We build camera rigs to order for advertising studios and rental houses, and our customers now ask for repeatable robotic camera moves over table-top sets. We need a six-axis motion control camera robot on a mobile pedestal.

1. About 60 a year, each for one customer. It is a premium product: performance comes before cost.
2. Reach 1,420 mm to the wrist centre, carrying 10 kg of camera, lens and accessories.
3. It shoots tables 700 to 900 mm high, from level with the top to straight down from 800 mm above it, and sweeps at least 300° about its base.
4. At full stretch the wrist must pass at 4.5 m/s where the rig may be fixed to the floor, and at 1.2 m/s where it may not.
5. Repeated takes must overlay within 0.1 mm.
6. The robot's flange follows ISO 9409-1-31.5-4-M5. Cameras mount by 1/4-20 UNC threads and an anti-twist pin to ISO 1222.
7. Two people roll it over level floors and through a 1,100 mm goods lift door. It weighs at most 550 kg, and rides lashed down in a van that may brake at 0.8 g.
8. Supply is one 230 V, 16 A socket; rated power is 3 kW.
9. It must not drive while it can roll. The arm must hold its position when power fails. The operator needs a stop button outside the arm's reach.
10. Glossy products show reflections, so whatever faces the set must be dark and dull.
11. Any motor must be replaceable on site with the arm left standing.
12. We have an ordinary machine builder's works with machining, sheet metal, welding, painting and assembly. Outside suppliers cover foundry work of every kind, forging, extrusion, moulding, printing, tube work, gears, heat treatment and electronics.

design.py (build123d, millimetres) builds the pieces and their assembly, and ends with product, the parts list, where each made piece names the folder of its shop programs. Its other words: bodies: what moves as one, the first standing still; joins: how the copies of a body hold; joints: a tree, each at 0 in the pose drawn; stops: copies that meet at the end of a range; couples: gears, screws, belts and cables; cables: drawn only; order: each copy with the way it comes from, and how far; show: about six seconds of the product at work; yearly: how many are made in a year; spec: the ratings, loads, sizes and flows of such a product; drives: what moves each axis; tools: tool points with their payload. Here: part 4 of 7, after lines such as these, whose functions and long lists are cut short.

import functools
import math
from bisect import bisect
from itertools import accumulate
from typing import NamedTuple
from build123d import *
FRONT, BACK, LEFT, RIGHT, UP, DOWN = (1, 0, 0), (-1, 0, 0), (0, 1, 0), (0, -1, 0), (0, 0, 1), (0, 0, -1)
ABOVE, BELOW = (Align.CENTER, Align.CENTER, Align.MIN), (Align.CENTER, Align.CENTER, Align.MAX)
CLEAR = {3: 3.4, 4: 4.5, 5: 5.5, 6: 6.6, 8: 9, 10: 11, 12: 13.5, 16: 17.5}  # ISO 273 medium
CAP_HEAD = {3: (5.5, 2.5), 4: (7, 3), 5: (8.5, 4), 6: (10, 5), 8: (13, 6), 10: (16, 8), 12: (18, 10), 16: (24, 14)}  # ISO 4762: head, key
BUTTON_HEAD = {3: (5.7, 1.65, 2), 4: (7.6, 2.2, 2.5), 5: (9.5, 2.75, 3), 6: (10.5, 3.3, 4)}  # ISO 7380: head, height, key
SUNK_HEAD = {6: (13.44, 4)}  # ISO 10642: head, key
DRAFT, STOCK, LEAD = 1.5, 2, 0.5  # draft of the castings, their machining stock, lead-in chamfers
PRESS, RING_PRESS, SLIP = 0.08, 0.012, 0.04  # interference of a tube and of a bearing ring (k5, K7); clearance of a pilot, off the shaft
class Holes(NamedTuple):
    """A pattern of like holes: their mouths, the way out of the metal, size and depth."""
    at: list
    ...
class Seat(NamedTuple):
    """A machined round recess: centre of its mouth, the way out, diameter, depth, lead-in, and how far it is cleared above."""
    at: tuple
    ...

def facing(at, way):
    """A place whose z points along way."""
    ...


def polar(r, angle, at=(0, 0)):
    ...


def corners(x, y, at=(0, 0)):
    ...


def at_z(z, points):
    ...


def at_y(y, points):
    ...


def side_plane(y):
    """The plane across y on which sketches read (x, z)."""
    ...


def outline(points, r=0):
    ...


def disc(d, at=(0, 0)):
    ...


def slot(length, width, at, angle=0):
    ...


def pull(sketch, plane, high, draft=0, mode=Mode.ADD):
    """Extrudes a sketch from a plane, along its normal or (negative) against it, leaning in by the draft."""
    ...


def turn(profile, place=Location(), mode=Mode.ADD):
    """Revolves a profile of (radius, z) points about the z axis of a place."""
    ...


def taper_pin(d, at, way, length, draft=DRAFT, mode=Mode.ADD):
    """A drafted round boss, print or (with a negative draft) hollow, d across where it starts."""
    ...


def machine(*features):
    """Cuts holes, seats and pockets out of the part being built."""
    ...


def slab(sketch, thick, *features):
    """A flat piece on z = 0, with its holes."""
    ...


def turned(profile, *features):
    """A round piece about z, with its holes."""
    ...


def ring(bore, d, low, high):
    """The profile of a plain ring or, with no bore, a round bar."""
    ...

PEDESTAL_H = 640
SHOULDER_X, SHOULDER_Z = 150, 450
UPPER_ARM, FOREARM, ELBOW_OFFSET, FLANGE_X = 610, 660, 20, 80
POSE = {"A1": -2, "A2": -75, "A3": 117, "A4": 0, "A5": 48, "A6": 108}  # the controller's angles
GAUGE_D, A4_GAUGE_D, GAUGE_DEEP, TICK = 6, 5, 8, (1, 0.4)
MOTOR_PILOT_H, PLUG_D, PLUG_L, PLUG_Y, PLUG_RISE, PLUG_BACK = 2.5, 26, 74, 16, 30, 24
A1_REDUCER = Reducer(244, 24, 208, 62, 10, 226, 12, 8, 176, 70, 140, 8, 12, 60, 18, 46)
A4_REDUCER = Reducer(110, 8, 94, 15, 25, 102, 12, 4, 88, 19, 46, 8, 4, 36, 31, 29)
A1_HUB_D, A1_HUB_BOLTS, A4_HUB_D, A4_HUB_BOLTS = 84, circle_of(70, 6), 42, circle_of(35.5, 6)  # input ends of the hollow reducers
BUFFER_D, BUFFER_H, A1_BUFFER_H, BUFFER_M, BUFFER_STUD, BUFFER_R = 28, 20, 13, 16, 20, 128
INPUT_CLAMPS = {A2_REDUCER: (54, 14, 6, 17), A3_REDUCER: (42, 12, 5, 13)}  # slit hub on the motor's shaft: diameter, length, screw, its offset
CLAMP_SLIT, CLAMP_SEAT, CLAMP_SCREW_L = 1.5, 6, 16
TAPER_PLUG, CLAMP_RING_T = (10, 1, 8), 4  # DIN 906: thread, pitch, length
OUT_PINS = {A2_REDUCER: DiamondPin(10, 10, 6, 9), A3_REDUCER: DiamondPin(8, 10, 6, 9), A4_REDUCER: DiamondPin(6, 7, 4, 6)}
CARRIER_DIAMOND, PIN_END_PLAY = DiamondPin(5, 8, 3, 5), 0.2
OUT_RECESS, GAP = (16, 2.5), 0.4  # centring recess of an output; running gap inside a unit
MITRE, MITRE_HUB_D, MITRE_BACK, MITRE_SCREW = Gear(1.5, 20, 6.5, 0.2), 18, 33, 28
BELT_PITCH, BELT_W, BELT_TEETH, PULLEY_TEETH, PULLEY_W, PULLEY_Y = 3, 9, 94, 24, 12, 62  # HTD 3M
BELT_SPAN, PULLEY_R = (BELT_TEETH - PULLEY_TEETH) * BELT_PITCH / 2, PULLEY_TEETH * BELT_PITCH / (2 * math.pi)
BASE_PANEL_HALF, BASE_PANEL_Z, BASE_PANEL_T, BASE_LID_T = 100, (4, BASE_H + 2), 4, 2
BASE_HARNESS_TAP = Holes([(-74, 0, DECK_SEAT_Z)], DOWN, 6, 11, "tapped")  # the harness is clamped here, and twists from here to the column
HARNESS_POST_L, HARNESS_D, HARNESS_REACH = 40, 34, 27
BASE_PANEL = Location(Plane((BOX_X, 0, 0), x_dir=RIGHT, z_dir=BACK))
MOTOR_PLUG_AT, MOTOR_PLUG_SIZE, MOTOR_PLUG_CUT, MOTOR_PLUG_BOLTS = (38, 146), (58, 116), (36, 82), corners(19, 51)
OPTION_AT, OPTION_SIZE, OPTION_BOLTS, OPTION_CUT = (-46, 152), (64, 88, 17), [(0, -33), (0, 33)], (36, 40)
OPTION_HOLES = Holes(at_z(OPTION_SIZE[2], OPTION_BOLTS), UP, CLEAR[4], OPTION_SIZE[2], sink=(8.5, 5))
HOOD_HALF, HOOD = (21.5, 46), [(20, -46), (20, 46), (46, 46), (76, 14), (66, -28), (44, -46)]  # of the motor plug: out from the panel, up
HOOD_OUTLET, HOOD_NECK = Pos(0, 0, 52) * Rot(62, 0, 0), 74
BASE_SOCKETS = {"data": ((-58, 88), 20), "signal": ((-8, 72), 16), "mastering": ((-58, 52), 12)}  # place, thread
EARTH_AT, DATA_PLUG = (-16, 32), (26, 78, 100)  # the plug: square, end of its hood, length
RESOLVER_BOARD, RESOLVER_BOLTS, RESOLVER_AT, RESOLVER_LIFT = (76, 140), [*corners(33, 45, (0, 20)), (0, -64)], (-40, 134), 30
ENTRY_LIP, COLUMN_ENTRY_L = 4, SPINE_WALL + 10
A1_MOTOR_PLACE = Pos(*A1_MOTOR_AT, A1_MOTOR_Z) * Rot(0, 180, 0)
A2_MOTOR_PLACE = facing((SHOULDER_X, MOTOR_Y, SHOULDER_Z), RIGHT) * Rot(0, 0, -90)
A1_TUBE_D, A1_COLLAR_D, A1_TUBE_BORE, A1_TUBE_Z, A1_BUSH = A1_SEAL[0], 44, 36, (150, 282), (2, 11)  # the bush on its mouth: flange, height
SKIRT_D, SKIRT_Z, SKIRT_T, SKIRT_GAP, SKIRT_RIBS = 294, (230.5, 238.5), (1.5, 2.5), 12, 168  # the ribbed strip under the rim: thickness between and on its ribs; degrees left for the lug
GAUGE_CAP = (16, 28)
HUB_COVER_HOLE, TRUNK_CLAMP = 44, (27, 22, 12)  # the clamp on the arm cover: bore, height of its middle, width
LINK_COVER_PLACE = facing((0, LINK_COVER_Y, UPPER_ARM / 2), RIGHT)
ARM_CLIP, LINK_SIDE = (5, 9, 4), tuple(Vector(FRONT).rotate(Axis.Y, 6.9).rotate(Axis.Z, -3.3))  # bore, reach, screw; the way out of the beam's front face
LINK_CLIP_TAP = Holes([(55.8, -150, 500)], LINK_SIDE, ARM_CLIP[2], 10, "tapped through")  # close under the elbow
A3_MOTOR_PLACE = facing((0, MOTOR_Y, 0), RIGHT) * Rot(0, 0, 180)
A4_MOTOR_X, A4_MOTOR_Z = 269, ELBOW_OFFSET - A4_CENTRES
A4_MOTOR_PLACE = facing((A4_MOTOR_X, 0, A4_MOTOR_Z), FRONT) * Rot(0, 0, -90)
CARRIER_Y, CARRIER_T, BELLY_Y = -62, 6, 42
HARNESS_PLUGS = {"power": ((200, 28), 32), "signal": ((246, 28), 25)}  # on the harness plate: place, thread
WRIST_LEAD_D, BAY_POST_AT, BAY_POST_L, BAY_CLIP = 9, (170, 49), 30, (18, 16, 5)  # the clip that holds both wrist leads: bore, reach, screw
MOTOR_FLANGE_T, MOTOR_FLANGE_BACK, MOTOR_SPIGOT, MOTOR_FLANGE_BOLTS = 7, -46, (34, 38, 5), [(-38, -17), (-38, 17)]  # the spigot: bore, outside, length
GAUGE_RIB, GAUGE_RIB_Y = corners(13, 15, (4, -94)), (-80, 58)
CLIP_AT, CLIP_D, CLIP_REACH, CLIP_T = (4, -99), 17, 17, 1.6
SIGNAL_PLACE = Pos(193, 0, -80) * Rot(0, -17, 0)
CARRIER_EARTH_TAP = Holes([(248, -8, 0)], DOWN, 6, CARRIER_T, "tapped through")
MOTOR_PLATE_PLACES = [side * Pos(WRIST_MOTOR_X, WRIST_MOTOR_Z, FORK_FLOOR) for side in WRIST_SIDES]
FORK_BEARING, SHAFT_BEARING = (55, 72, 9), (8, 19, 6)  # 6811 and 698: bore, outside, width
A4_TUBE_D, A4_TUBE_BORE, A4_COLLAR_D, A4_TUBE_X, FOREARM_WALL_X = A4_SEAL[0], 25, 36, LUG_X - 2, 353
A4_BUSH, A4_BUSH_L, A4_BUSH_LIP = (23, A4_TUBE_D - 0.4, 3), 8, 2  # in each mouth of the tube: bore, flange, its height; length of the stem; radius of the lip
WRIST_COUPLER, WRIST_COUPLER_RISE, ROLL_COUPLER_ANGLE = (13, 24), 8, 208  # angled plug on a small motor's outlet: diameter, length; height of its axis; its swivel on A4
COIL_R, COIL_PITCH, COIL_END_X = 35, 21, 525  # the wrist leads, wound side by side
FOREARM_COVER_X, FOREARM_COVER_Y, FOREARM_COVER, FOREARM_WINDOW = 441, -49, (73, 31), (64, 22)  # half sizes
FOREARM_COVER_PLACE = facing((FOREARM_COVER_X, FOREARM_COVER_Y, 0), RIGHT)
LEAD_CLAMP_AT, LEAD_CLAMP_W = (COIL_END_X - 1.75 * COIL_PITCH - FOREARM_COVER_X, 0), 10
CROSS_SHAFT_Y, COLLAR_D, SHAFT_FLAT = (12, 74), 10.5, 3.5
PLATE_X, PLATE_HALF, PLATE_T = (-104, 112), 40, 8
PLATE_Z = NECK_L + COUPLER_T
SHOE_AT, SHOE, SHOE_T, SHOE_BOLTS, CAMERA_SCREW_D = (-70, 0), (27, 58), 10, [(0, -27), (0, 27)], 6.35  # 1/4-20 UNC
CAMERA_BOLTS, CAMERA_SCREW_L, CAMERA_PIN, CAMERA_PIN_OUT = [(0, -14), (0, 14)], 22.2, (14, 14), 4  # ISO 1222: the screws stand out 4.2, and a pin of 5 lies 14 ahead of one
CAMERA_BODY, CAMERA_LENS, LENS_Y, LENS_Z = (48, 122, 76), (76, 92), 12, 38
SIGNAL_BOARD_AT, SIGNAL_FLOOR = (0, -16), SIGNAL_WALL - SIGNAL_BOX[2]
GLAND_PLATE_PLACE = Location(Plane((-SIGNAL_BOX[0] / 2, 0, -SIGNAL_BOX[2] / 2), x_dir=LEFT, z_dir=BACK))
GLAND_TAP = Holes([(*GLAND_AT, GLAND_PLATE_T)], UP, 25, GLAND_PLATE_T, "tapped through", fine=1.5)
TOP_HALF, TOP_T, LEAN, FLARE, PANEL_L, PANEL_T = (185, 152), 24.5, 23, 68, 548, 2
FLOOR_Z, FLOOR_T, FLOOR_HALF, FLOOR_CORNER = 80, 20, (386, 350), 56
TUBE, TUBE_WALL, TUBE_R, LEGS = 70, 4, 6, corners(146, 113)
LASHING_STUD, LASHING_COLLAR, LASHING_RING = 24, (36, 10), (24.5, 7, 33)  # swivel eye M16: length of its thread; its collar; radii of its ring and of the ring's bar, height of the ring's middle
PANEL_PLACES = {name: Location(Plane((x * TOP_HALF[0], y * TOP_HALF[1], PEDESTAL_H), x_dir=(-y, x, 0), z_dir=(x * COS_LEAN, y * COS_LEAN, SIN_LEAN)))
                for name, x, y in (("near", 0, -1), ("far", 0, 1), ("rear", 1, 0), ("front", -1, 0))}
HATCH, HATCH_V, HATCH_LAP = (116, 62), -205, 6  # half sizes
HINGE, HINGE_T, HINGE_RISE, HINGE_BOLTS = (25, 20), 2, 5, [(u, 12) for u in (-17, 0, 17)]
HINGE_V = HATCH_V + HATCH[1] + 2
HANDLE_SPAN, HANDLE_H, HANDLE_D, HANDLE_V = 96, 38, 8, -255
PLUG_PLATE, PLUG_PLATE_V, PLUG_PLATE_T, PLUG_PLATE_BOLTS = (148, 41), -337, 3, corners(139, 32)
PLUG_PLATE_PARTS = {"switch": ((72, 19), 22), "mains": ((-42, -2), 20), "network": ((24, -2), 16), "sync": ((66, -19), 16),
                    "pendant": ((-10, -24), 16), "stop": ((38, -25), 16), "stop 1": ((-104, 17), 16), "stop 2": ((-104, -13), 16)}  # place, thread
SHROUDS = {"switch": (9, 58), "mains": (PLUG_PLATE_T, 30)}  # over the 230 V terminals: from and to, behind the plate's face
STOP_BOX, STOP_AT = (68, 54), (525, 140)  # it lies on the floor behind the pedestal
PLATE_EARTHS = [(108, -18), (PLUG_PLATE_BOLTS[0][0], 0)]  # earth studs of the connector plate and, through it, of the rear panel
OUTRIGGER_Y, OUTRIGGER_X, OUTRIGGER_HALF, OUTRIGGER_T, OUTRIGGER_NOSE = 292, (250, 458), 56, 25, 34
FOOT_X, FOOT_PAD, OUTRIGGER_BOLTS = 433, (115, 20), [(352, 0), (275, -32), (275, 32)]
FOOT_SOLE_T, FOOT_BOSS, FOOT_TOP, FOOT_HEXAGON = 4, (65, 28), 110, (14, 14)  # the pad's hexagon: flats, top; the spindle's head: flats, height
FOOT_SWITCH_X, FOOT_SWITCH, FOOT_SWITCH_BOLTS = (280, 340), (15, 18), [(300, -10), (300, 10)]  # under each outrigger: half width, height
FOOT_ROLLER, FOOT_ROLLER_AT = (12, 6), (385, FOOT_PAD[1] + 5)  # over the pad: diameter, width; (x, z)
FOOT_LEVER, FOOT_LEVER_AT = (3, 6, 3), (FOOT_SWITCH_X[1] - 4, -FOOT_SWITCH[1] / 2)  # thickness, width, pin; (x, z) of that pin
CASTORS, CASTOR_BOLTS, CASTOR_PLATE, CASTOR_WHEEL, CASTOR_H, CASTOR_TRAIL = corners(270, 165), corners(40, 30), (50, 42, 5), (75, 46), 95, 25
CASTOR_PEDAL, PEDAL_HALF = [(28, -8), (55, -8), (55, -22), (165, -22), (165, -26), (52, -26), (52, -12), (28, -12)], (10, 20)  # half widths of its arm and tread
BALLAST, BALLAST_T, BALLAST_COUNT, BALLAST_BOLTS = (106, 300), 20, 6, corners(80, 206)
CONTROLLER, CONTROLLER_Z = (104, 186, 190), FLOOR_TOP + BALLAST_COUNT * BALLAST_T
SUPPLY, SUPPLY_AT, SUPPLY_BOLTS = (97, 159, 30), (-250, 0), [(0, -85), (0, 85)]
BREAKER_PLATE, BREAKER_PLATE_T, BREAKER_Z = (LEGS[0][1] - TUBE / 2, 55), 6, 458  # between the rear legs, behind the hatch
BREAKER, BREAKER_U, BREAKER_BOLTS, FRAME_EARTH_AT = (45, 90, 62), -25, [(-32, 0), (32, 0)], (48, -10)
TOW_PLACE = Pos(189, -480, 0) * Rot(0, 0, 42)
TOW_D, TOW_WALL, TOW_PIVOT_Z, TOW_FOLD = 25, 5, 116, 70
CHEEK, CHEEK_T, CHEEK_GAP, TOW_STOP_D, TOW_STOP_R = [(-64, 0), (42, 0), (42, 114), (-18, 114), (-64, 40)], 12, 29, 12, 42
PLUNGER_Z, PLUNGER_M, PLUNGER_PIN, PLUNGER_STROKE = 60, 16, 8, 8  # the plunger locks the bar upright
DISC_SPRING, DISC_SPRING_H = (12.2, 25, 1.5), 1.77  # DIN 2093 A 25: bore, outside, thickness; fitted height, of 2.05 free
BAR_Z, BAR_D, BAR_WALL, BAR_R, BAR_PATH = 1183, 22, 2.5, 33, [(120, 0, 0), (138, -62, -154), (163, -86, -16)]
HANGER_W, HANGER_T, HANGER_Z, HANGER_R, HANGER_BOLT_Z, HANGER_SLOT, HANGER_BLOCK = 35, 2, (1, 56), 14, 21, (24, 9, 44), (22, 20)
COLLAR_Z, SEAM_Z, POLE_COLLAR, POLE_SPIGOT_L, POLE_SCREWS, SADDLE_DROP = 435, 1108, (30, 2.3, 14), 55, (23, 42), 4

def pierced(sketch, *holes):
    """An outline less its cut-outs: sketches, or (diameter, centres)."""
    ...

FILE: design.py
def make_angled_plug():
    """Angled M23 socket with its plug; the cable leaves toward +z."""
    r, rise = PLUG_D / 2, PLUG_RISE - 4
    with BuildPart() as plug:
        with Locations((1.5, 0, 0)):
            Box(3, PLUG_D + 2, PLUG_D + 2)
        taper_pin(PLUG_D - 4, (0, 0, 0), FRONT, rise - 8, 0)
        with Locations((rise, 0, 0)):
            Box(PLUG_D - 2, PLUG_D - 2, PLUG_D - 2)
        chamfer(plug.edges().filter_by(Axis.Y).group_by(Axis.X)[-1].sort_by(Axis.Z)[0], 9)
        for y, z in corners(r - 2.5, r - 2.5):
            taper_pin(4.5, (3, y, z), FRONT, 2.5, 0)  # flange screws
        turn([(0, 10), (r - 2, 10), (r - 2, 16), (r, 16), (r, 42), (r - 1.5, 43), (r - 1.5, 60), (r - 0.5, 60), (r - 0.5, PLUG_L - 4), (r - 5, PLUG_L), (0, PLUG_L)], Pos(rise, 0, 0))
    return plug.part


def plug_places(motor):
    return [Pos(motor.cap / 2 + 4, s * PLUG_Y, PLUG_BACK - motor.length) for s in (1, -1)]


def make_motor_outlet(motor):
    """The flat socket for a small motor's hybrid lead, on its end cap, toward -x."""
    with BuildPart() as outlet:
        with Locations((3.5 - motor.square / 2, 0, motor.cap_l / 2 - motor.length)):
            Box(7, 16, motor.cap_l - 6)
        Cylinder(motor.cap / 2, 3 * motor.length, mode=Mode.SUBTRACT)
    return outlet.part


def outlet_place(motor):
    return facing((-motor.square / 2, 0, motor.cap_l / 2 - motor.length), BACK)


def make_wrist_coupler():
    """It latches on an outlet at z = 0; the lead leaves toward +x."""
    d, length = WRIST_COUPLER
    with BuildPart() as coupler:
        extrude(outline(corners(d / 2 + 0.5, d / 2 + 0.5), 2), WRIST_COUPLER_RISE + d / 2 + 0.5, dir=UP)
        turn([(0, 0), (d / 2, 0), (d / 2, length - 2), (WRIST_LEAD_D / 2 + 0.5, length), (0, length)], facing((0, 0, WRIST_COUPLER_RISE), FRONT))
    return coupler.part


# ================================================================ bought: reducers; their teeth, pins and discs are left undrawn
def reducer_levels(unit):
    """Inside of the back wall, underside of the output flange, and the section of the main bearing."""
    return (5 if unit.out > 55 else 3) - unit.pilot_h, unit.body_h - 6, round(0.06 * unit.out)


def reducer_hub(unit):
    return {A1_REDUCER: A1_HUB_D, A4_REDUCER: A4_HUB_D}.get(unit, unit.core)


def make_reducer_case(unit):
    floor, _, _ = reducer_levels(unit)
    body, bore, hole, lip = (unit.body - SLIP) / 2, unit.out / 2 + GAP, reducer_hub(unit) / 2 + GAP, (unit.body + unit.out) / 4
    back = [(hole, -unit.pilot_h), (body - LEAD, -unit.pilot_h), (body, LEAD - unit.pilot_h), (body, 0)] if unit.pilot_h else [(hole, 0)]
    rim = (unit.flange - SLIP) / 2
    return turned([*back, (rim, 0), (rim, unit.flange_t), (body, unit.flange_t), (body, unit.body_h - LEAD), (body - LEAD, unit.body_h), (lip, unit.body_h),
                   (lip, unit.body_h - 4), (bore, unit.body_h - 4), (bore, floor), (hole, floor)], case_holes(unit))


def case_holes(unit):
    return Holes(at_z(unit.flange_t, unit.bolts), UP, CLEAR[unit.m], unit.flange_t)


def output_taps(unit):
    return Holes(at_z(unit.out_h, unit.out_bolts), UP, unit.out_m, max(10, 2 * unit.out_m - 1), "tapped")


def output_pin_holes(unit):
    return [Holes(at_z(unit.out_h, unit.out_pin), UP, OUT_PINS[unit].d, OUT_PINS[unit].head + PIN_END_PLAY)] if unit in OUT_PINS else []


def make_reducer_output(unit):
    floor, neck, section = reducer_levels(unit)
    r, room = (unit.out - SLIP) / 2, unit.core / 2 + GAP
    recess = unit.out_h - OUT_RECESS[1]
    middle = [(unit.bore / 2, unit.out_h), (unit.bore / 2, neck - 1)] if unit.bore else [(OUT_RECESS[0] / 2, unit.out_h), (OUT_RECESS[0] / 2, recess), (0, recess), (0, neck - 1)]
    return turned([(room, floor + 1), (r - section, floor + 1), (r - section, neck), (r, neck), (r, unit.out_h - LEAD), (r - LEAD, unit.out_h), *middle, (room, neck - 1)], output_taps(unit), *output_pin_holes(unit))


def make_reducer_bearing(unit):
    """One crossed roller ring in a strain wave unit; one of two angular contact rings in a cycloidal one."""
    section = reducer_levels(unit)[2]
    return turned(ring(unit.out - 2 * section + 0.1, unit.out + 2 * GAP, 0, 1.6 * section))


def reducer_bearing_places(unit):
    floor, neck, section = reducer_levels(unit)
    return [Pos(0, 0, z) for z in (neck - GAP - 1.6 * section, floor + 1)][:2 if unit.out > 90 else 1]


def make_reducer_seal(unit):
    """Its lip is drawn into the output that it presses on."""
    squeeze = 0.08 * (unit.body - unit.out) / 2
    return turned(ring(unit.out - 2 * squeeze, (unit.body + unit.out) / 2, unit.body_h - 4, unit.body_h))


def hub_taps(unit):
    bolts, m = (A1_HUB_BOLTS, 5) if unit is A1_REDUCER else (A4_HUB_BOLTS, 3)
    return Holes(at_z(-unit.reach, bolts), DOWN, m, 10.5, "tapped through")


def clamp_holes(unit):
    """The way of the screw across a slit hub: its clearance and its thread."""
    d, length, m, offset = INPUT_CLAMPS[unit]
    z = length / 2 - unit.reach
    return (Holes([(-offset, d / 2, z)], LEFT, CLEAR[m], d / 2, sink=(CAP_HEAD[m][0] + 1, d / 2 - CLAMP_SEAT)),
            Holes([(-offset, -CLAMP_SLIT / 2, z)], LEFT, m, d / 2 - CLAMP_SLIT, "tapped through"))


def make_reducer_input(unit, motor=None):
    """A hollow shaft with a bolt ring, a slit hub that clamps a motor's shaft and takes its flat, or a stub with a flat."""
    floor, neck, _ = reducer_levels(unit)
    hub, core, end, stub = (reducer_hub(unit) - SLIP) / 2, unit.core / 2, -unit.reach, SHAFT_BEARING[0] / 2
    with BuildPart() as shaft:
        if unit.bore:
            turn([(unit.bore / 2, end), (hub, end), (hub, floor), (core, floor), (core, neck - 2), (unit.bore / 2, neck - 2)])
            machine(hub_taps(unit))
        elif motor:
            d, length, _, _ = INPUT_CLAMPS[unit]
            turn([(0, end), (d / 2, end), (d / 2, end + length), (core, end + length), (core, neck - 2), (0, neck - 2)])
            pull(outline([(-d, -CLAMP_SLIT / 2), (0, -CLAMP_SLIT / 2), (0, CLAMP_SLIT / 2), (-d, CLAMP_SLIT / 2)]), Plane.XY.offset(end), motor.shaft_l - 8, mode=Mode.SUBTRACT)
            machine(*clamp_holes(unit))
            with BuildSketch(Plane.XY.offset(end)):
                Circle(motor.shaft / 2)
                with Locations((motor.flat, 0)):
                    Rectangle(10, 30, align=(Align.MIN, Align.CENTER), mode=Mode.SUBTRACT)
            extrude(amount=motor.shaft_l - 6, mode=Mode.SUBTRACT)
        else:
            turn([(0, end), (stub - LEAD, end), (stub, end + LEAD), (stub, 0), (core, 0), (core, neck - 2), (0, neck - 2)])
            with Locations((SHAFT_FLAT, 0, end)):
                Box(4, 8, unit.reach - 4, align=(Align.MIN, Align.CENTER, Align.MIN), mode=Mode.SUBTRACT)
    return shaft.part


# ================================================================ bought: belts, pulleys, mitre gears, bearings
PULLEY_TAP = Holes([(PULLEY_R, 0, PULLEY_W / 2)], FRONT, 4, PULLEY_R - 3, "tapped through")
MITRE_TAP = Holes([(MITRE_HUB_D / 2, 0, MITRE_SCREW)], FRONT, 4, MITRE_HUB_D / 2 - 3, "tapped through")
BELT_BACK, BELT_LAND, BELT_TOOTH = 0.8, 0.38, [(1.1, 0), (0.65, 0.95)]  # HTD 3M: from the pitch line; half a tooth


def make_pulley(flanged):
    """The motor's pulley guides the belt; the driven one is plain, so that a belt slides on over it."""
    r = PULLEY_R - BELT_LAND
    with BuildSketch() as teeth:
        Circle(r)
        with PolarLocations(r, PULLEY_TEETH):
            Polygon((0.3, 1.15), (-1.28, 0.75), (-1.28, -0.75), (0.3, -1.15), align=None, mode=Mode.SUBTRACT)
    with BuildPart() as pulley:
        extrude(teeth.sketch, PULLEY_W)
        if flanged:
            with Locations((0, 0, 0), (0, 0, PULLEY_W - 1)):
                Cylinder(r + 1.9, 1, align=ABOVE)
        Cylinder(SHAFT_BEARING[0] / 2, 3 * PULLEY_W, mode=Mode.SUBTRACT)
        machine(PULLEY_TAP)
    return pulley.part


def make_belt():
    def along(s, out):
        half, r = BELT_TEETH * BELT_PITCH / 2, PULLEY_R + out
        s %= 2 * half
        side, s = (1, s) if s < half else (-1, s - half)
        x, y = (s - BELT_SPAN / 2, r) if s < BELT_SPAN else polar(r, 90 - math.degrees((s - BELT_SPAN) / PULLEY_R), (BELT_SPAN / 2, 0))
        return BELT_SPAN / 2 + side * x, side * y

    tooth = [*((-u, depth) for u, depth in BELT_TOOTH), *reversed(BELT_TOOTH)]
    inside = outline([along(k * BELT_PITCH + u, -BELT_LAND - depth) for k in range(BELT_TEETH) for u, depth in tooth][::-1])
    back = 2 * (PULLEY_R + BELT_BACK)
    return slab(pierced(slot(BELT_SPAN + back, back, (BELT_SPAN / 2, 0)), inside), BELT_W)


def make_mitre_gear():
    """The apex of its cones lies at the origin, and a tooth on +x."""
    m, pitch, lean = MITRE.module, MITRE.module * MITRE.teeth / 2, math.sqrt(0.5)
    small = 1 - MITRE.face * lean / pitch

    def at(rise, across=0, k=1):
        return k * (pitch + rise * lean), k * across, k * (pitch - rise * lean)

    half = (math.pi * m / 2 - MITRE.backlash) / 2
    flank = [(-1.4 * m, half + 0.3), (-0.5 * m, half + 0.12), (0, half), (0.5 * m, half - 0.33), (m, half - 0.74)]
    section = [*flank, *((rise, -across) for rise, across in reversed(flank))]
    tooth = Solid.make_loft([Wire.make_polygon([at(rise, across, k) for rise, across in section]) for k in (small, 1)], ruled=True)
    toe, heel, back = (at(rise, k=k)[::2] for rise, k in ((-1.25 * m, small - 0.01), (-1.25 * m, 1.01), (-2.5 * m, 1.01)))
    with BuildPart() as gear:
        turn([(SHAFT_BEARING[0] / 2, toe[1]), toe, heel, back, (MITRE_HUB_D / 2, back[1]), (MITRE_HUB_D / 2, MITRE_BACK), (SHAFT_BEARING[0] / 2, MITRE_BACK)])
        with PolarLocations(0, MITRE.teeth):
            add(tooth)
        machine(MITRE_TAP)
    return gear.part


def make_inner_ring(size):
    bore, outside, wide = size
    return turned(ring(bore, bore + 0.32 * (outside - bore), 0, wide))


def make_outer_ring(size):
    bore, outside, wide = size
    return turned(ring(bore + 0.32 * (outside - bore) + 0.1, outside, 0, wide))


def make_ring(bore, d, high):
    """A washer, sleeve or seal."""
    return turned(ring(bore, d, 0, high))


# ================================================================ bought: fasteners
def hexagon(flats, low, high, mode=Mode.ADD):
    with BuildSketch(Plane.XY.offset(low), mode=Mode.PRIVATE) as sketch:
        RegularPolygon(flats / 2, 6, major_radius=False)
    extrude(sketch.sketch, high - low, mode=mode)


@functools.cache
def make_screw(standard, m, length):
    """The head bears on z = 0."""
    r, tip = m / 2, min(0.12 * m, 0.6)
    if standard == "ISO4026":
        head, high, key = [(r, 0), (0, 0)], 0, m / 2
    elif standard == "ISO10642":
        (d, key), high = SUNK_HEAD[m], 0
        head = [(r, r - d / 2), (d / 2, 0), (0, 0)]
    elif standard == "ISO7380":
        d, high, key = BUTTON_HEAD[m]
        head = [(r, 0), (d / 2, 0), (d / 2, 0.15 * high), (0.45 * d, 0.4 * high), (0.21 * d, high), (0, high)]
    else:
        (d, key), high = CAP_HEAD[m], m
        head = [(r, 0), (d / 2, 0), (d / 2, 0.9 * high), (d / 2 - 0.09 * high, high), (0, high)]
    with BuildPart() as screw:
        turn([(0, -length), (r - tip, -length), (r, tip - length), *head])
        hexagon(key * 0.98, high - 0.45 * m, high, Mode.SUBTRACT)
    return screw.part


def make_nut(m, flats, high):
    with BuildPart() as nut:
        hexagon(flats, 0, high)
        Cylinder(m / 2, 3 * high, mode=Mode.SUBTRACT)
    return nut.part


def make_dowel(d, length):
    return turned([(0, 0), (0.4 * d, 0), (d / 2, 0.1 * d), (d / 2, length - 0.1 * d), (0.4 * d, length), (0, length)])


def make_diamond_pin(d, head, shank_d, shank):
    """Its head stands on z = 0 and bears only on two lands, across y; the n6 shank is pressed in below."""
    r = (shank_d + RING_PRESS) / 2
    with BuildPart() as pin:
        add(turned([(0, -shank), (r - LEAD, -shank), (r, LEAD - shank), (r, 0), (d / 2, 0), (d / 2, head - 0.1 * d), (0.4 * d, head), (0, head)]))
        for s in (1, -1):
            pull(outline([(s * 0.12 * d, d / 2), (s * 0.36 * d, 0), (s * 0.12 * d, -d / 2), (s * d, -d / 2), (s * d, d / 2)]), Plane.XY, head, mode=Mode.SUBTRACT)
    return pin.part


def make_disc_spring():
    bore, d, thick = DISC_SPRING
    return turned([(d / 2, 0), (d / 2, thick), (bore / 2, DISC_SPRING_H), (bore / 2, DISC_SPRING_H - thick)])


def make_o_ring(bore, cord):
    with BuildPart() as seal:
        Torus((bore + cord) / 2, cord / 2)
    return seal.part


def make_taper_plug():
    m, pitch, length = TAPER_PLUG
    with BuildPart() as plug:  # DIN 906
        turn([(0, -length), (m / 2 - pitch, -length), (m / 2, pitch - length), (m / 2, 0), (0, 0)])
        hexagon(m / 2, -length / 2, 0, Mode.SUBTRACT)
    return plug.part


def make_tube_bush():
    """Its rounded lip keeps the harness off the casting's edge."""
    flange, high = A1_BUSH
    bore, r = A1_TUBE_BORE / 2, (A1_TUBE_D - 0.1) / 2
    with BuildPart() as bush:
        turn([(bore, 0), (A1_COLLAR_D / 2 - 0.1, 0), (A1_COLLAR_D / 2 - 0.1, flange), (r, flange), (r, high), (bore, high)])
        fillet(bush.edges().group_by(Axis.Z)[-1].sort_by(SortBy.RADIUS)[0], 1.5)
    return bush.part


def make_a4_tube_bush():
    """Its rounded lip keeps the wrist leads off the steel."""
    (bore, flange, high), stem = A4_BUSH, (A4_TUBE_BORE + PRESS) / 2
    with BuildPart() as bush:
        turn([(bore / 2 + 0.3, -A4_BUSH_L), (stem - 0.3, -A4_BUSH_L), (stem, 1 - A4_BUSH_L), (stem, 0), (flange / 2, 0), (flange / 2, high), (bore / 2, high), (bore / 2, 2 - A4_BUSH_L)])
        fillet(bush.edges().group_by(Axis.Z)[-1].sort_by(SortBy.RADIUS)[0], A4_BUSH_LIP)
    return bush.part


def make_standoff(high, m=3, flats=5.5, stud=3):
    with BuildPart() as standoff:
        hexagon(flats, 0, high)
        Cylinder(m / 2, stud, align=BELOW)
        turn(ring(0, m, high - 2 * m, high), mode=Mode.SUBTRACT)
    return standoff.part


def make_screw_plug():
    with BuildPart() as plug:  # DIN 908
        turn([(0, -12), (5, -12), (6, -11), (6, 0), (8.5, 0), (8.5, 3), (0, 3)])
        hexagon(6, -4, 3, Mode.SUBTRACT)
    return plug.part


def make_camera_screw():
    r, low = CAMERA_SCREW_D / 2, -CAMERA_SCREW_L
    with BuildPart() as screw:  # 1/4-20 UNC
        turn([(0, low), (r - LEAD, low), (r, low + LEAD), (r, 0), (6.5, 0), (6.5, 3), (5.5, 4), (0, 4)])
        hexagon(4, 1, 4, Mode.SUBTRACT)
    return screw.part


def make_buffer(high):
    """A steel pin in a polyurethane sleeve."""
    r, stud = BUFFER_D / 2, BUFFER_M / 2
    with BuildPart() as buffer:
        turn([(0, -BUFFER_STUD), (stud - 1, -BUFFER_STUD), (stud, 1 - BUFFER_STUD), (stud, 0), (r, 0), (r, high - 1), (r - 1, high), (0, high)])
        hexagon(6, high - 5, high, Mode.SUBTRACT)
    return buffer.part


def make_dust_skirt():
    """A ribbed rubber strip, stuck round the step under the turntable's rim."""
    r, (web, ribbed), start = SKIRT_D / 2, SKIRT_T, SKIRT_GAP - 180
    step = -2 * start / SKIRT_RIBS
    ribs = [polar(r + high, start + step * (k + along)) for k in range(SKIRT_RIBS) for along, high in ((0, web), (0.3, ribbed), (0.7, ribbed))]
    with BuildPart() as skirt:
        with BuildSketch(Plane.XY.offset(SKIRT_Z[0])):
            with BuildLine():
                Polyline(polar(r, start), *ribs, polar(r + web, -start), polar(r, -start))
                ThreePointArc(polar(r, -start), (r, 0), polar(r, start))
            make_face()
        extrude(amount=SKIRT_Z[1] - SKIRT_Z[0], dir=UP)
    return skirt.part


def make_gauge_cap():
    (d, high), stem = GAUGE_CAP, (GAUGE_D + PRESS) / 2
    return turned([(0, -6), (stem - LEAD, -6), (stem, LEAD - 6), (stem, 0), (d / 2, 0), (d / 2, high - 2), (d / 2 - 2, high), (0, high)])


def make_cable_clip(d, reach, m):
    """The screw stands at the origin, and the cables run along x beside it."""
    with BuildSketch(Plane.YZ) as band:
        with Locations((reach, d / 2 + CLIP_T)):
            Circle(d / 2 + CLIP_T)
        Polygon((-m - 1, 0), (reach, 0), (reach, CLIP_T), (-m - 1, CLIP_T), align=None)
        with Locations((reach, d / 2 + CLIP_T)):
            Circle(d / 2, mode=Mode.SUBTRACT)
    with BuildPart() as clip:
        extrude(band.sketch, m + 1, both=True)
        Cylinder(m / 2 + 0.15, 4, mode=Mode.SUBTRACT)
    return clip.part


TRUNK_CLAMP_TAP = Holes([(0, 0, 0)], DOWN, 5, TRUNK_CLAMP[1] - TRUNK_CLAMP[0] / 2 + 0.5, "tapped through")


def make_trunk_clamp():
    """A band on a saddle; the cables run along y."""
    bore, high, wide = TRUNK_CLAMP
    with BuildSketch(Plane.XZ) as band:
        with Locations((0, high)):
            Circle(bore / 2 + CLIP_T)
        Rectangle(wide + 4, high, align=(Align.CENTER, Align.MIN))
        with Locations((0, high)):
            Circle(bore / 2, mode=Mode.SUBTRACT)
    with BuildPart() as clamp:
        extrude(band.sketch, wide / 2, both=True)
        machine(TRUNK_CLAMP_TAP)
    return clamp.part


LEAD_CLAMP_H = -FOREARM_COVER_Y - COIL_R
LEAD_CLAMP_TAP = Holes([(0, 0, 0)], DOWN, 5, 6, "tapped")


def make_lead_clamp():
    """Two leads run through it along y."""
    half, wall = COIL_PITCH / 4, 1.5
    with BuildSketch(Plane.XZ) as band:
        with Locations((0, LEAD_CLAMP_H)):
            SlotCenterToCenter(2 * half, WRIST_LEAD_D + 2 * wall)
        Rectangle(2 * half + WRIST_LEAD_D, LEAD_CLAMP_H, align=(Align.CENTER, Align.MIN))
        with Locations((-half, LEAD_CLAMP_H), (half, LEAD_CLAMP_H)):
            Circle(WRIST_LEAD_D / 2, mode=Mode.SUBTRACT)
    with BuildPart() as clamp:
        extrude(band.sketch, LEAD_CLAMP_W / 2, both=True)
        machine(LEAD_CLAMP_TAP)
    return clamp.part


def make_grommet(hole, wall, lip=2):
    """Rubber edging of a hole, given as a sketch, in a wall on z = 0."""
    with BuildPart() as grommet:
        for grow, low, high in ((2 * lip, -lip, 0), (0, 0, wall), (2 * lip, wall, wall + lip)):
            pull(offset(hole, grow, mode=Mode.PRIVATE) if grow else hole, Plane.XY.offset(low), high - low)
        pull(offset(hole, -lip, mode=Mode.PRIVATE), Plane.XY.offset(-lip), wall + 2 * lip, mode=Mode.SUBTRACT)
    return grommet.part


def make_cable_entry(d, length, leads, *sockets):
    """A slit rubber plug, squeezed into a hole of the casting, with a flange outside and a barb inside; each lead is (place, diameter)."""
    r, flange, barb = d / 2 + 0.3, ENTRY_LIP, length - ENTRY_LIP
    return turned([(0, 0), (r + 3, 0), (r + 3, flange), (r, flange), (r, barb), (r + 1.5, barb), (r - 1, length), (0, length)],
                  *(Holes([(*at, length)], UP, size, length) for at, size in leads), *sockets)


# ================================================================ bought: plugs, switches and boxes; a panel's face is z = 0
def make_socket(d, square=0):
    with BuildPart() as socket:
        turn([(0, -12), (d / 2, -12), (d / 2, 0), (d / 2 - 1, 0), (d / 2 - 1, 12), (d / 2 - 2.5, 12), (d / 2 - 2.5, 6), (0, 6)])
        if square:
            extrude(outline(corners(square / 2, square / 2), 3), 3, dir=UP)
            with Locations(*at_z(3, corners(square / 2 - 3, square / 2 - 3))):
                Cylinder(2, 1, align=ABOVE)  # screws of its flange
        else:
            hexagon(d + 4, 0, 3)
    return socket.part


def make_plug(d, length):
    """A coupling ring, a grip and a ribbed boot."""
    r, ribs = d / 2, 4
    boot = [(r - 2 - (r / 2 - 2.5) * k / (ribs - 1) - groove, length - 16 + 4 * k + along) for k in range(ribs) for groove, along in ((0, 0), (0, 2.5), (1, 2.5), (1, 4))]
    return turned([(r - 1, 4), (r + 2, 4), (r + 2, 20), (r + 0.5, 21), (r + 0.5, length - 26), (r + 1.5, length - 26), (r + 1.5, length - 18), *boot, (0, length), (0, 12), (r - 1, 12)])


def make_data_plug():
    """A square hood with its locking lever and cable gland."""
    (side, hood, length), r = DATA_PLUG, BASE_SOCKETS["data"][1] / 2
    with BuildPart() as plug:
        pull(outline(corners(side / 2, side / 2), 3), Plane.XY.offset(4), hood / 2)
        pull(outline(corners(side / 2 - 1, side / 2 - 1), 4), Plane.XY.offset(hood / 2), hood / 2, 1.5)
        turn([(0, hood), (r, hood), (r, length - 3), (r - 3, length), (0, length)])
        hexagon(2 * r + 2, hood + 6, length - 7)
        with Locations((0, side / 2 + 2, hood / 2)):
            Box(side + 3, 4, 22)  # lever
        with Locations(Plane.YZ.shift_origin((0, 0, hood / 2))):
            Cylinder(4, side + 5)  # its pivots
        turn(ring(0, 2 * r - 2, 4, 12), mode=Mode.SUBTRACT)
    return plug.part


def make_dust_cap(d):
    return turned([(d / 2 - 1, 4), (d / 2 + 3, 4), (d / 2 + 3, 14), (d / 2 + 1, 16), (0, 16), (0, 12), (d / 2 - 1, 12)])


def make_gland(d, bore, length):
    with BuildPart() as gland:
        turn([(0, -7), (d / 2, -7), (d / 2, 0), (d / 2 + 2, 0), (d / 2 + 2, length - 2), (d / 2, length), (0, length)])
        hexagon(min(1.44 * d, d + 11), 0.45 * length, 0.8 * length)
        Cylinder(bore / 2, 3 * length, mode=Mode.SUBTRACT)
    return gland.part


def make_motor_socket():
    with BuildPart() as socket:
        extrude(pierced(outline(corners(MOTOR_PLUG_SIZE[0] / 2, MOTOR_PLUG_SIZE[1] / 2), 5), (CLEAR[4], MOTOR_PLUG_BOLTS)), 4, dir=UP)
        extrude(outline(corners(*HOOD_HALF), 5), HOOD[0][0], dir=UP)
        extrude(outline(corners(MOTOR_PLUG_CUT[0] / 2 - 1, MOTOR_PLUG_CUT[1] / 2 - 1), 3), 10, dir=DOWN)  # the contacts
    return socket.part


def make_motor_plug():
    half = HOOD_HALF[0]
    with BuildPart() as hood:
        with BuildSketch(Plane((0, 0, 0), x_dir=UP, z_dir=BACK)) as side:
            Polygon(*HOOD, align=None)
            fillet(side.vertices().sort_by(Axis.X)[2:], 18)
        extrude(amount=half, both=True)
        fillet([e for e in hood.edges() if abs(e.center().X) > half - 0.1 and e.center().Z > HOOD[0][0] + 0.1], 7)
        turn([(0, 0), (19, 0), (19, HOOD_NECK - 18), (16, HOOD_NECK - 18), (16, HOOD_NECK - 14), (18, HOOD_NECK - 14), (18, HOOD_NECK - 4), (14, HOOD_NECK), (0, HOOD_NECK)], HOOD_OUTLET)
        with Locations(Plane((0, 0, HOOD[0][0] + 12), z_dir=FRONT)):
            Cylinder(10, 2 * half + 6)  # pivots of the locking lever
        with Locations((0, 0, HOOD[0][0] + 4)):
            Box(2 * half + 5, 2 * HOOD_HALF[1] - 16, 8)  # its arms
        with Locations(Plane((0, 2, HOOD[0][0] + 26), z_dir=FRONT)):
            Cylinder(21, 2 * half + 1.6)  # raised sides
        with Locations(HOOD_OUTLET * Pos(0, 0, HOOD_NECK - 13)):
            add(make_nut(20, 37, 8))  # gland nut
    return hood.part


def make_option_module():
    wide, high, deep = OPTION_SIZE
    with BuildPart() as module:
        extrude(outline(corners(wide / 2, high / 2), 3), deep, dir=UP)
        extrude(outline(corners(OPTION_CUT[0] / 2 - 1, OPTION_CUT[1] / 2 - 1), 3), 8, dir=DOWN)
        with Locations((0, 6, deep)):
            with GridLocations(11, 9, 4, 4):
                Box(7, 5.5, 8, mode=Mode.SUBTRACT)  # terminals
        with Locations((0, -20, deep)):
            Box(wide, 4, deep, mode=Mode.SUBTRACT)  # between its two blocks
        machine(OPTION_HOLES)
    return module.part


def make_ring_terminal():
    with BuildPart() as terminal:
        extrude(pierced(slot(26, 12, (7, 0)), disc(6.4)), 1, dir=UP)
        taper_pin(6, (10, 0, 3), FRONT, 12, 0)
    return terminal.part

def make_terminal_block():
    with BuildPart() as block:
        Box(36, 18, 16, align=ABOVE)
        Cylinder(8, 10, align=BELOW)
        with Locations((0, 0, 16)):
            with GridLocations(7.6, 0, 4, 1):
                Box(4.5, 7, 10, mode=Mode.SUBTRACT)
    return block.part


def make_switch_body():
    """For a 22 mm hole."""
    return turned([(0, -46), (10, -46), (10, -14), (11, -14), (11, 0), (14.5, 0), (14.5, 9), (13, 11), (0, 11)])


def make_switch_knob():
    with BuildPart() as knob:
        turn(ring(0, 25, 11, 15))
        pull(slot(27, 9, (0, 0), 90), Plane.XY.offset(15), 15, 5)
    return knob.part


def make_shroud(name):
    """Screws onto the back of a switch or socket; the leads leave by its end."""
    (near, far), m = SHROUDS[name], PLUG_PLATE_PARTS[name][1]
    return turned([(m / 2, -near), (m / 2 + 3, -near), (m / 2 + 3, -far), (m / 2 - 2, -far), (m / 2 - 2, 2 - far), (m / 2 + 1, 2 - far), (m / 2 + 1, -near - 5), (m / 2, -near - 5)])


def make_stop_box():
    side, high = STOP_BOX
    with BuildPart() as box:
        extrude(outline(corners(side / 2, side / 2), 6), high, dir=UP)
        chamfer(box.edges().group_by(Axis.Z)[-1], 2)
        turn(ring(0, 29, high, high + 11))
        turn([(0, 0), (10, 0), (10, 14), (7, 20), (0, 20)], facing((side / 2, 0, high / 3), FRONT))  # gland
    return box.part


def make_stop_head():
    return turned([(0, 11), (9, 11), (9, 20), (20, 24), (20, 33), (15, 37), (0, 39)])


def make_lens_socket():
    with BuildPart() as socket:
        extrude(outline(corners(22, 22), 6), 26, dir=UP)
        chamfer(socket.edges().group_by(Axis.Z)[-1], 2)
        Cylinder(8, 8, align=BELOW)
        machine(Seat((0, 0, 26), UP, 18, 6))
    return socket.part


def make_harness_connector(name):
    m = HARNESS_PLUGS[name][1]
    with BuildPart() as connector:
        turn([(0, -CARRIER_T - 10), (m / 2, -CARRIER_T - 10), (m / 2, 0), (m / 2 + 1, 0), (m / 2 + 1, 12), (m / 2 - 1, 14), (0, 14)])
        hexagon(m + 6, 0, 5)
    return connector.part


def make_controller():
    x, y, high = CONTROLLER
    with BuildPart() as controller:
        extrude(pierced(outline(corners(x, BALLAST_BOLTS[0][1] + 14), 6), (CLEAR[10], BALLAST_BOLTS)), 3, dir=UP)
        Box(2 * x, 2 * y, high, align=ABOVE)
        with Locations(Plane.YZ.offset(x), Plane.YZ.offset(-x)):
            with Locations((0, high / 2)):
                with GridLocations(0, 16, 1, 8):
                    Box(120, 6, 6, mode=Mode.SUBTRACT)  # air slots
    return controller.part


def make_supply():
    x, y, high = SUPPLY
    with BuildPart() as supply:
        extrude(pierced(outline(corners(20, y / 2 + 12), 4), (CLEAR[4], SUPPLY_BOLTS)), 2, dir=UP)
        Box(x, y, high, align=ABOVE)
    return supply.part


def make_breaker():
    wide, high, deep = BREAKER
    with BuildPart() as breaker:
        extrude(pierced(outline(corners(BREAKER_BOLTS[1][0] + 7, 12), 4), (CLEAR[4], BREAKER_BOLTS)), 2, dir=UP)
        Box(wide, high, deep, align=ABOVE)
        with Locations((0, 6, deep)):
            Box(30, 8, 9, align=ABOVE)  # toggle
    return breaker.part


# ================================================================ bought: fittings of the pedestal
def make_lashing_eye():
    """Its collar bears on z = 0; the eye swivels, so a strap may pull from any side."""
    (d, high), (ring_r, bar_r, middle) = LASHING_COLLAR, LASHING_RING
    with BuildPart() as eye:
        turn([(0, -LASHING_STUD), (7, -LASHING_STUD), (8, 1 - LASHING_STUD), (8, 0), (d / 2, 0), (d / 2, high), (0, high)])
        with Locations(facing((0, 0, middle), LEFT)):
            Torus(ring_r, bar_r)
    return eye.part


def make_foot():
    """It is wound from above, by the hexagon on its spindle, until its pad is 22 off the floor."""
    (d, high), (flats, head) = FOOT_PAD, FOOT_HEXAGON
    low, top = FOOT_SOLE_T, FOOT_TOP - head
    with BuildPart() as foot:
        turn([(0, low), (d / 2 - 1, low), (d / 2, low + 1), (d / 2, high - 3), (d / 2 - 3, high - 1), (10, high - 1), (10, top - 1.5), (8.5, top), (0, top)])
        hexagon(FOOT_BOSS[0], high - 1, FOOT_BOSS[1])
        hexagon(flats, top, FOOT_TOP)
    return foot.part


def make_foot_sole():
    return slab(disc(FOOT_PAD[0] - 2), FOOT_SOLE_T)


def make_foot_switch():
    """It hangs from z = 0; its lever swings on a pin in a slit of the nose."""
    (back, nose), (half, high), (thick, wide, pin) = FOOT_SWITCH_X, FOOT_SWITCH, FOOT_LEVER
    with BuildPart() as switch:
        extrude(pierced(outline(corners((nose - back) / 2, half, ((nose + back) / 2, 0)), 3), (CLEAR[4], FOOT_SWITCH_BOLTS)), high, dir=DOWN)
        taper_pin(10, (back, 0, -high / 2), BACK, 8)  # the lead's sleeve
        extrude(outline(corners(wide, (thick + GAP) / 2, (FOOT_LEVER_AT[0], 0))), high, dir=DOWN, mode=Mode.SUBTRACT)
        taper_pin(pin, (FOOT_LEVER_AT[0], -thick, FOOT_LEVER_AT[1]), LEFT, 2 * thick, 0)
    return switch.part


def make_foot_switch_lever():
    """The pad lifts its roller, and has forced the contacts open after 3 of the 5 that bring the castors down; it follows the foot 22 up."""
    (thick, wide, pin), (d, roller_w) = FOOT_LEVER, FOOT_ROLLER
    pivot, roller = Vector(FOOT_LEVER_AT), Vector(FOOT_ROLLER_AT) - Vector(0, FLOOR_Z - OUTRIGGER_T)
    arm = roller - pivot
    with BuildPart() as lever:
        pull(slot(arm.length + wide, wide, tuple((pivot + roller) / 2)[:2], math.degrees(math.atan2(arm.Y, arm.X))), side_plane(thick / 2), thick)
        taper_pin(d, (roller.X, -roller_w / 2, roller.Y), LEFT, roller_w, 0)
        taper_pin(pin + SLIP, (pivot.X, -thick, pivot.Y), LEFT, 2 * thick, 0, Mode.SUBTRACT)
    return lever.part


def make_castor_fork(braked=False):
    """The top of its plate is z = 0. A brake's pedal stands out from the swivel head under the plate, and locks wheel and swivel through the king pin."""
    x, y, thick = CASTOR_PLATE
    wheel, wide = CASTOR_WHEEL
    axle = wheel / 2 - CASTOR_H
    with BuildPart() as fork:
        extrude(pierced(outline(corners(x, y), 8), (CLEAR[8], CASTOR_BOLTS)), thick, dir=DOWN)
        turn(ring(0, wide + 14, -18, -thick))
        for side in (wide / 2 + 1, -wide / 2 - 5):
            pull(outline([(-14, -14), (CASTOR_TRAIL - 6, -14), (CASTOR_TRAIL + 9, axle - 9), (CASTOR_TRAIL - 9, axle - 9)], 3), side_plane(side), -4)
        taper_pin(10, (CASTOR_TRAIL, -wide / 2 - 2, axle), LEFT, wide + 4, 0)
        if braked:  # its linkage is left undrawn
            (end, top), (_, under) = CASTOR_PEDAL[3:5]
            arm, tread = PEDAL_HALF
            pull(outline(CASTOR_PEDAL), side_plane(arm), 2 * arm)
            pull(outline(corners(tread, tread, (end - tread, 0)), 6), Plane.XY.offset(under), top - under)
    return fork.part


def make_castor_wheel():
    r, half = CASTOR_WHEEL[0] / 2, CASTOR_WHEEL[1] / 2
    side = [(5.1, half + 0.9), (9, half + 0.9), (9, half), (r - 2, half), (r, half - 2)]
    return turned([*((u, -v) for u, v in side), *reversed(side)])


def hinge_leaf(side, low):
    """A leaf with its three holes; the pin runs along x through the origin."""
    half, reach = HINGE
    edge = 3.4 if side < 0 else 0
    leaf = outline(corners(half, (reach - edge) / 2, (0, side * (reach + edge) / 2)), 1.5)
    pull(pierced(leaf, (CLEAR[3], [(u, side * v) for u, v in HINGE_BOLTS])), Plane.XY.offset(low), HINGE_T)


def make_fixed_leaf():
    half = HINGE[0]
    with BuildPart() as leaf:
        hinge_leaf(1, -HINGE_RISE)
        for x in (half / 2, -half):
            taper_pin(6, (x, 0, 0), FRONT, half / 2, 0)
            with Locations((x, -1, -HINGE_RISE)):
                Box(half / 2, 4, HINGE_RISE + 6, align=Align.MIN)  # stop at 90 degrees
        taper_pin(3, (-half, 0, 0), FRONT, 2 * half, 0)
    return leaf.part


def make_moving_leaf():
    half = HINGE[0] / 2 - 0.3
    with BuildPart() as leaf:
        hinge_leaf(-1, PANEL_T - HINGE_RISE)
        taper_pin(5.4, (-half, 0, 0), FRONT, 2 * half, 0)
        with Locations((-half, -4, -2.6)):
            Box(2 * half, 3.5, 1.6, align=Align.MIN)
        taper_pin(3.1, (-half, 0, 0), FRONT, 2 * half, 0, Mode.SUBTRACT)
    return leaf.part


HANDLE_TAPS = Holes([(s * HANDLE_SPAN / 2, 0, 0) for s in (-1, 1)], DOWN, 4, 8, "tapped")


def make_bow_handle():
    half, high = HANDLE_SPAN / 2, HANDLE_H - HANDLE_D / 2
    with BuildPart() as handle:
        with BuildLine() as path:
            FilletPolyline((-half, 0, 0), (-half, 0, high), (half, 0, high), (half, 0, 0), radius=10)
        with BuildSketch(Plane((-half, 0, 0))):
            Circle(HANDLE_D / 2)
        sweep(path=path.line)
        machine(HANDLE_TAPS)
    return handle.part


def make_plunger_body():
    r, bore, stem = PLUNGER_M / 2, PLUNGER_PIN / 2 + 0.05, PLUNGER_PIN / 4 + 0.05
    with BuildPart() as body:
        turn(ring(0, 2 * r, -CHEEK_T, 16))
        hexagon(19, 0, 8)
        turn([(0, -CHEEK_T), (bore, -CHEEK_T), (bore, PLUNGER_STROKE), (stem, PLUNGER_STROKE), (stem, 16), (0, 16)], mode=Mode.SUBTRACT)
    return body.part


def make_plunger_pin():
    r, tip = PLUNGER_PIN / 2, -CHEEK_T - PLUNGER_STROKE
    return turned([(0, tip), (r - 1, tip), (r, tip + 1), (r, 0), (r / 2, 0), (r / 2, 16), (9, 16), (9, 28), (15.5, 32), (15.5, 36), (10, 39), (0, 40)])


def make_bar_plug():
    r, stem = BAR_D / 2, (BAR_D + PRESS) / 2 - BAR_WALL
    barbs = [point for z in (-14, -10, -6) for point in ((stem - 1, z), (stem, z + 2), (stem, z + 3), (stem - 1, z + 3))]  # drawn as squeezed
    return turned([(0, -14), *barbs, (stem - 1, 0), (r, 0), (r, 2), (r - 2, 5), (r - 6, 7), (0, 7.5)])


CAMERA_TAPS = Holes(at_z(0, CAMERA_BOLTS), DOWN, CAMERA_SCREW_D, 5.5, "tapped", fine=1.27)


def make_camera():
    """It stands on z = 0 in its cage, whose base has two tripod threads and a pin hole (ISO 1222)."""
    deep, wide, high = CAMERA_BODY
    lens, length = CAMERA_LENS
    with BuildPart() as camera:
        Box(deep, wide, high, align=ABOVE)
        fillet(camera.edges(), 5)
        pull(outline(corners(22, 17, (deep / 2 + 2, 18 - wide / 2)), 12), Plane.XY.offset(2), high - 10)  # grip
        pull(outline(corners(25, 21, (-3, LENS_Y)), 5), Plane.XY.offset(high - 1), 11, 20)  # viewfinder
        with Locations((0, -34, high), (6, -52, high)):
            Cylinder(8.5, 10)  # dials
        turn([(0, 0), (32, 0), (32, 14), (lens / 2, 20), (lens / 2, length), (lens / 2 - 4, length), (lens / 2 - 6, length - 5), (0, length - 5)], facing((deep / 2, LENS_Y, LENS_Z), FRONT))
        turn(ring(8, 20, 0, 2), facing((-deep / 2, -36, 30), BACK))  # control wheel
        for y, z in ((-31, 13), (-41, 13), (-36, 30), (-31, 47), (-40, 47), (-36, 60), (-10, 66), (24, 66), (38, 66)):
            turn(ring(0, 6, -1, 1.5), facing((-deep / 2, y, z), BACK))  # buttons
        pull(outline(corners(13, 30, (-2, high / 2)), 4), side_plane(1 - wide / 2), 5)  # side of the cage
        machine(Holes(at_y(-wide / 2 - 4, [(x, high / 2 + 11 * k) for x in (-8, 4) for k in range(-2, 3)]), RIGHT, 5, 3.5))
        machine(CAMERA_TAPS, Holes([(*CAMERA_PIN, 0)], DOWN, 5.1, CAMERA_PIN_OUT + 1))
    return camera.part


def make_camera_screen():
    return slab(outline(corners(35, 25), 2), 3)


# ================================================================ where everything stands
BASE = Pos(0, 0, PEDESTAL_H) * Rot(0, 0, 180)
COLUMN = BASE * Rot(0, 0, -POSE["A1"])
LINK = COLUMN * Pos(SHOULDER_X, 0, SHOULDER_Z) * Rot(0, POSE["A2"] + 90, 0)
ELBOW = LINK * Pos(0, 0, UPPER_ARM) * Rot(0, POSE["A3"] - 90, 0)
FORE = ELBOW * Pos(0, 0, ELBOW_OFFSET) * Rot(POSE["A4"], 0, 0)
HEAD = FORE * Pos(FOREARM, 0, 0) * Rot(0, POSE["A5"], 0)
HAND = HEAD * Rot(POSE["A6"], 0, 0)
MOUNT = HAND * facing((FLANGE_X, 0, 0), FRONT)
OVER = Rot(180, 0, 0)

PANEL = BASE * BASE_PANEL
PANEL_FACE = PANEL * Pos(0, 0, BASE_PANEL_T)
RESOLVER = PANEL * Pos(*RESOLVER_AT) * Rot(0, 180, 0)
CARRIER_AT = ELBOW * Location(side_plane(CARRIER_Y))
CARRIER_EARTH = CARRIER_AT * Pos(*CARRIER_EARTH_TAP.at[0]) * Rot(0, 180, 0)
BAY_POST = CARRIER_AT * Pos(*BAY_POST_AT) * OVER
BAY_CLIP_PLACE = BAY_POST * Pos(0, 0, BAY_POST_L)
MOTOR_FLANGE_PLACE = ELBOW * facing((A4_MOTOR_X, 0, A4_MOTOR_Z), FRONT)
LUG_PLACE = MOTOR_FLANGE_PLACE * Pos(0, 0, MOTOR_FLANGE_T)
FOREARM_COVER_AT = FORE * FOREARM_COVER_PLACE
LEAD_CLAMP = FOREARM_COVER_AT * Pos(*LEAD_CLAMP_AT) * OVER * Rot(0, 0, -math.degrees(math.atan(COIL_PITCH / (2 * math.pi * COIL_R))))
ARM_COVER_INSIDE = LINK * LINK_COVER_PLACE * Rot(0, 180, 0)
SIGNAL = ELBOW * SIGNAL_PLACE
SIGNAL_BOARD_PLACE = SIGNAL * Pos(*SIGNAL_BOARD_AT, SIGNAL_FLOOR)
GLAND_PLATE = SIGNAL * GLAND_PLATE_PLACE
CONDUIT_GLAND = GLAND_TAP.seats(GLAND_PLATE)[0]
PLATE, SHOE_PLACE = MOUNT * Pos(0, 0, PLATE_Z), MOUNT * Pos(*SHOE_AT, PLATE_Z + PLATE_T)
CAMERA = SHOE_PLACE * Pos(0, 0, SHOE_T)
CLIP = ELBOW * facing((CLIP_AT[0], GAUGE_RIB_Y[1], CLIP_AT[1]), LEFT)
ARM_CLIP_PLACE = LINK * Location(Plane(LINK_CLIP_TAP.at[0], x_dir=Vector(LEFT).cross(Vector(LINK_SIDE)), z_dir=LINK_SIDE))
FLOOR, REAR, FRONT_PANEL = Pos(0, 0, FLOOR_Z), PANEL_PLACES["rear"], PANEL_PLACES["front"]
HATCH_PLACE, HINGE_PLACE = REAR * Pos(0, HATCH_V, PANEL_T), REAR * Pos(0, HINGE_V, PANEL_T + HINGE_RISE)
CONNECTORS = REAR * Pos(0, PLUG_PLATE_V, PANEL_T)
STOP_PLACE = Pos(*STOP_AT)
BREAKER_PLATE_PLACE = facing((LEGS[0][0], 0, BREAKER_Z), FRONT)
BREAKER_PLACE = BREAKER_PLATE_PLACE * Pos(BREAKER_U, 0, BREAKER_PLATE_T)
FRAME_EARTH = BREAKER_PLATE_PLACE * Pos(*FRAME_EARTH_AT, BREAKER_PLATE_T) * Rot(0, 0, -90)
PLATE_EARTH = CONNECTORS * Pos(*PLATE_EARTHS[0]) * OVER * Rot(0, 0, -90)
PANEL_EARTH = CONNECTORS * Pos(*PLATE_EARTHS[1], -PANEL_T) * OVER * Rot(0, 0, 180)
HARNESS_POST = BASE * facing(BASE_HARNESS_TAP.at[0], DOWN)
HARNESS_CLIP = HARNESS_POST * Pos(0, 0, HARNESS_POST_L) * Rot(0, 0, 180)
TOW = TOW_PLACE * Pos(0, 0, TOW_PIVOT_Z)
BAR = TOW_PLACE * Pos(0, 0, BAR_Z)
POLE, POLE_HEAD = TOW_PLACE * Pos(0, 0, COLLAR_Z), TOW_PLACE * Pos(0, 0, SEAM_Z)
HANGER = BAR * facing((0, -HANGER_BLOCK[0] / 2, 0), RIGHT)
PORT = {**{name: PANEL_FACE * Pos(*at) for name, (at, _) in BASE_SOCKETS.items()},
        **{name: CONNECTORS * Pos(*at, PLUG_PLATE_T) for name, (at, _) in PLUG_PLATE_PARTS.items()}}
HOOD_PLACE, EARTH = PANEL_FACE * Pos(*MOTOR_PLUG_AT), PANEL_FACE * Pos(*EARTH_AT) * Rot(0, 0, 10)

# Drives. Each rotor and input is turned so that its teeth meet the gaps of their mates.
MOTORS = {"A1": COLUMN * A1_MOTOR_PLACE, "A2": COLUMN * A2_MOTOR_PLACE, "A3": ELBOW * A3_MOTOR_PLACE, "A4": ELBOW * A4_MOTOR_PLACE,
          "A5": FORE * MOTOR_PLATE_PLACES[0], "A6": FORE * MOTOR_PLATE_PLACES[1]}
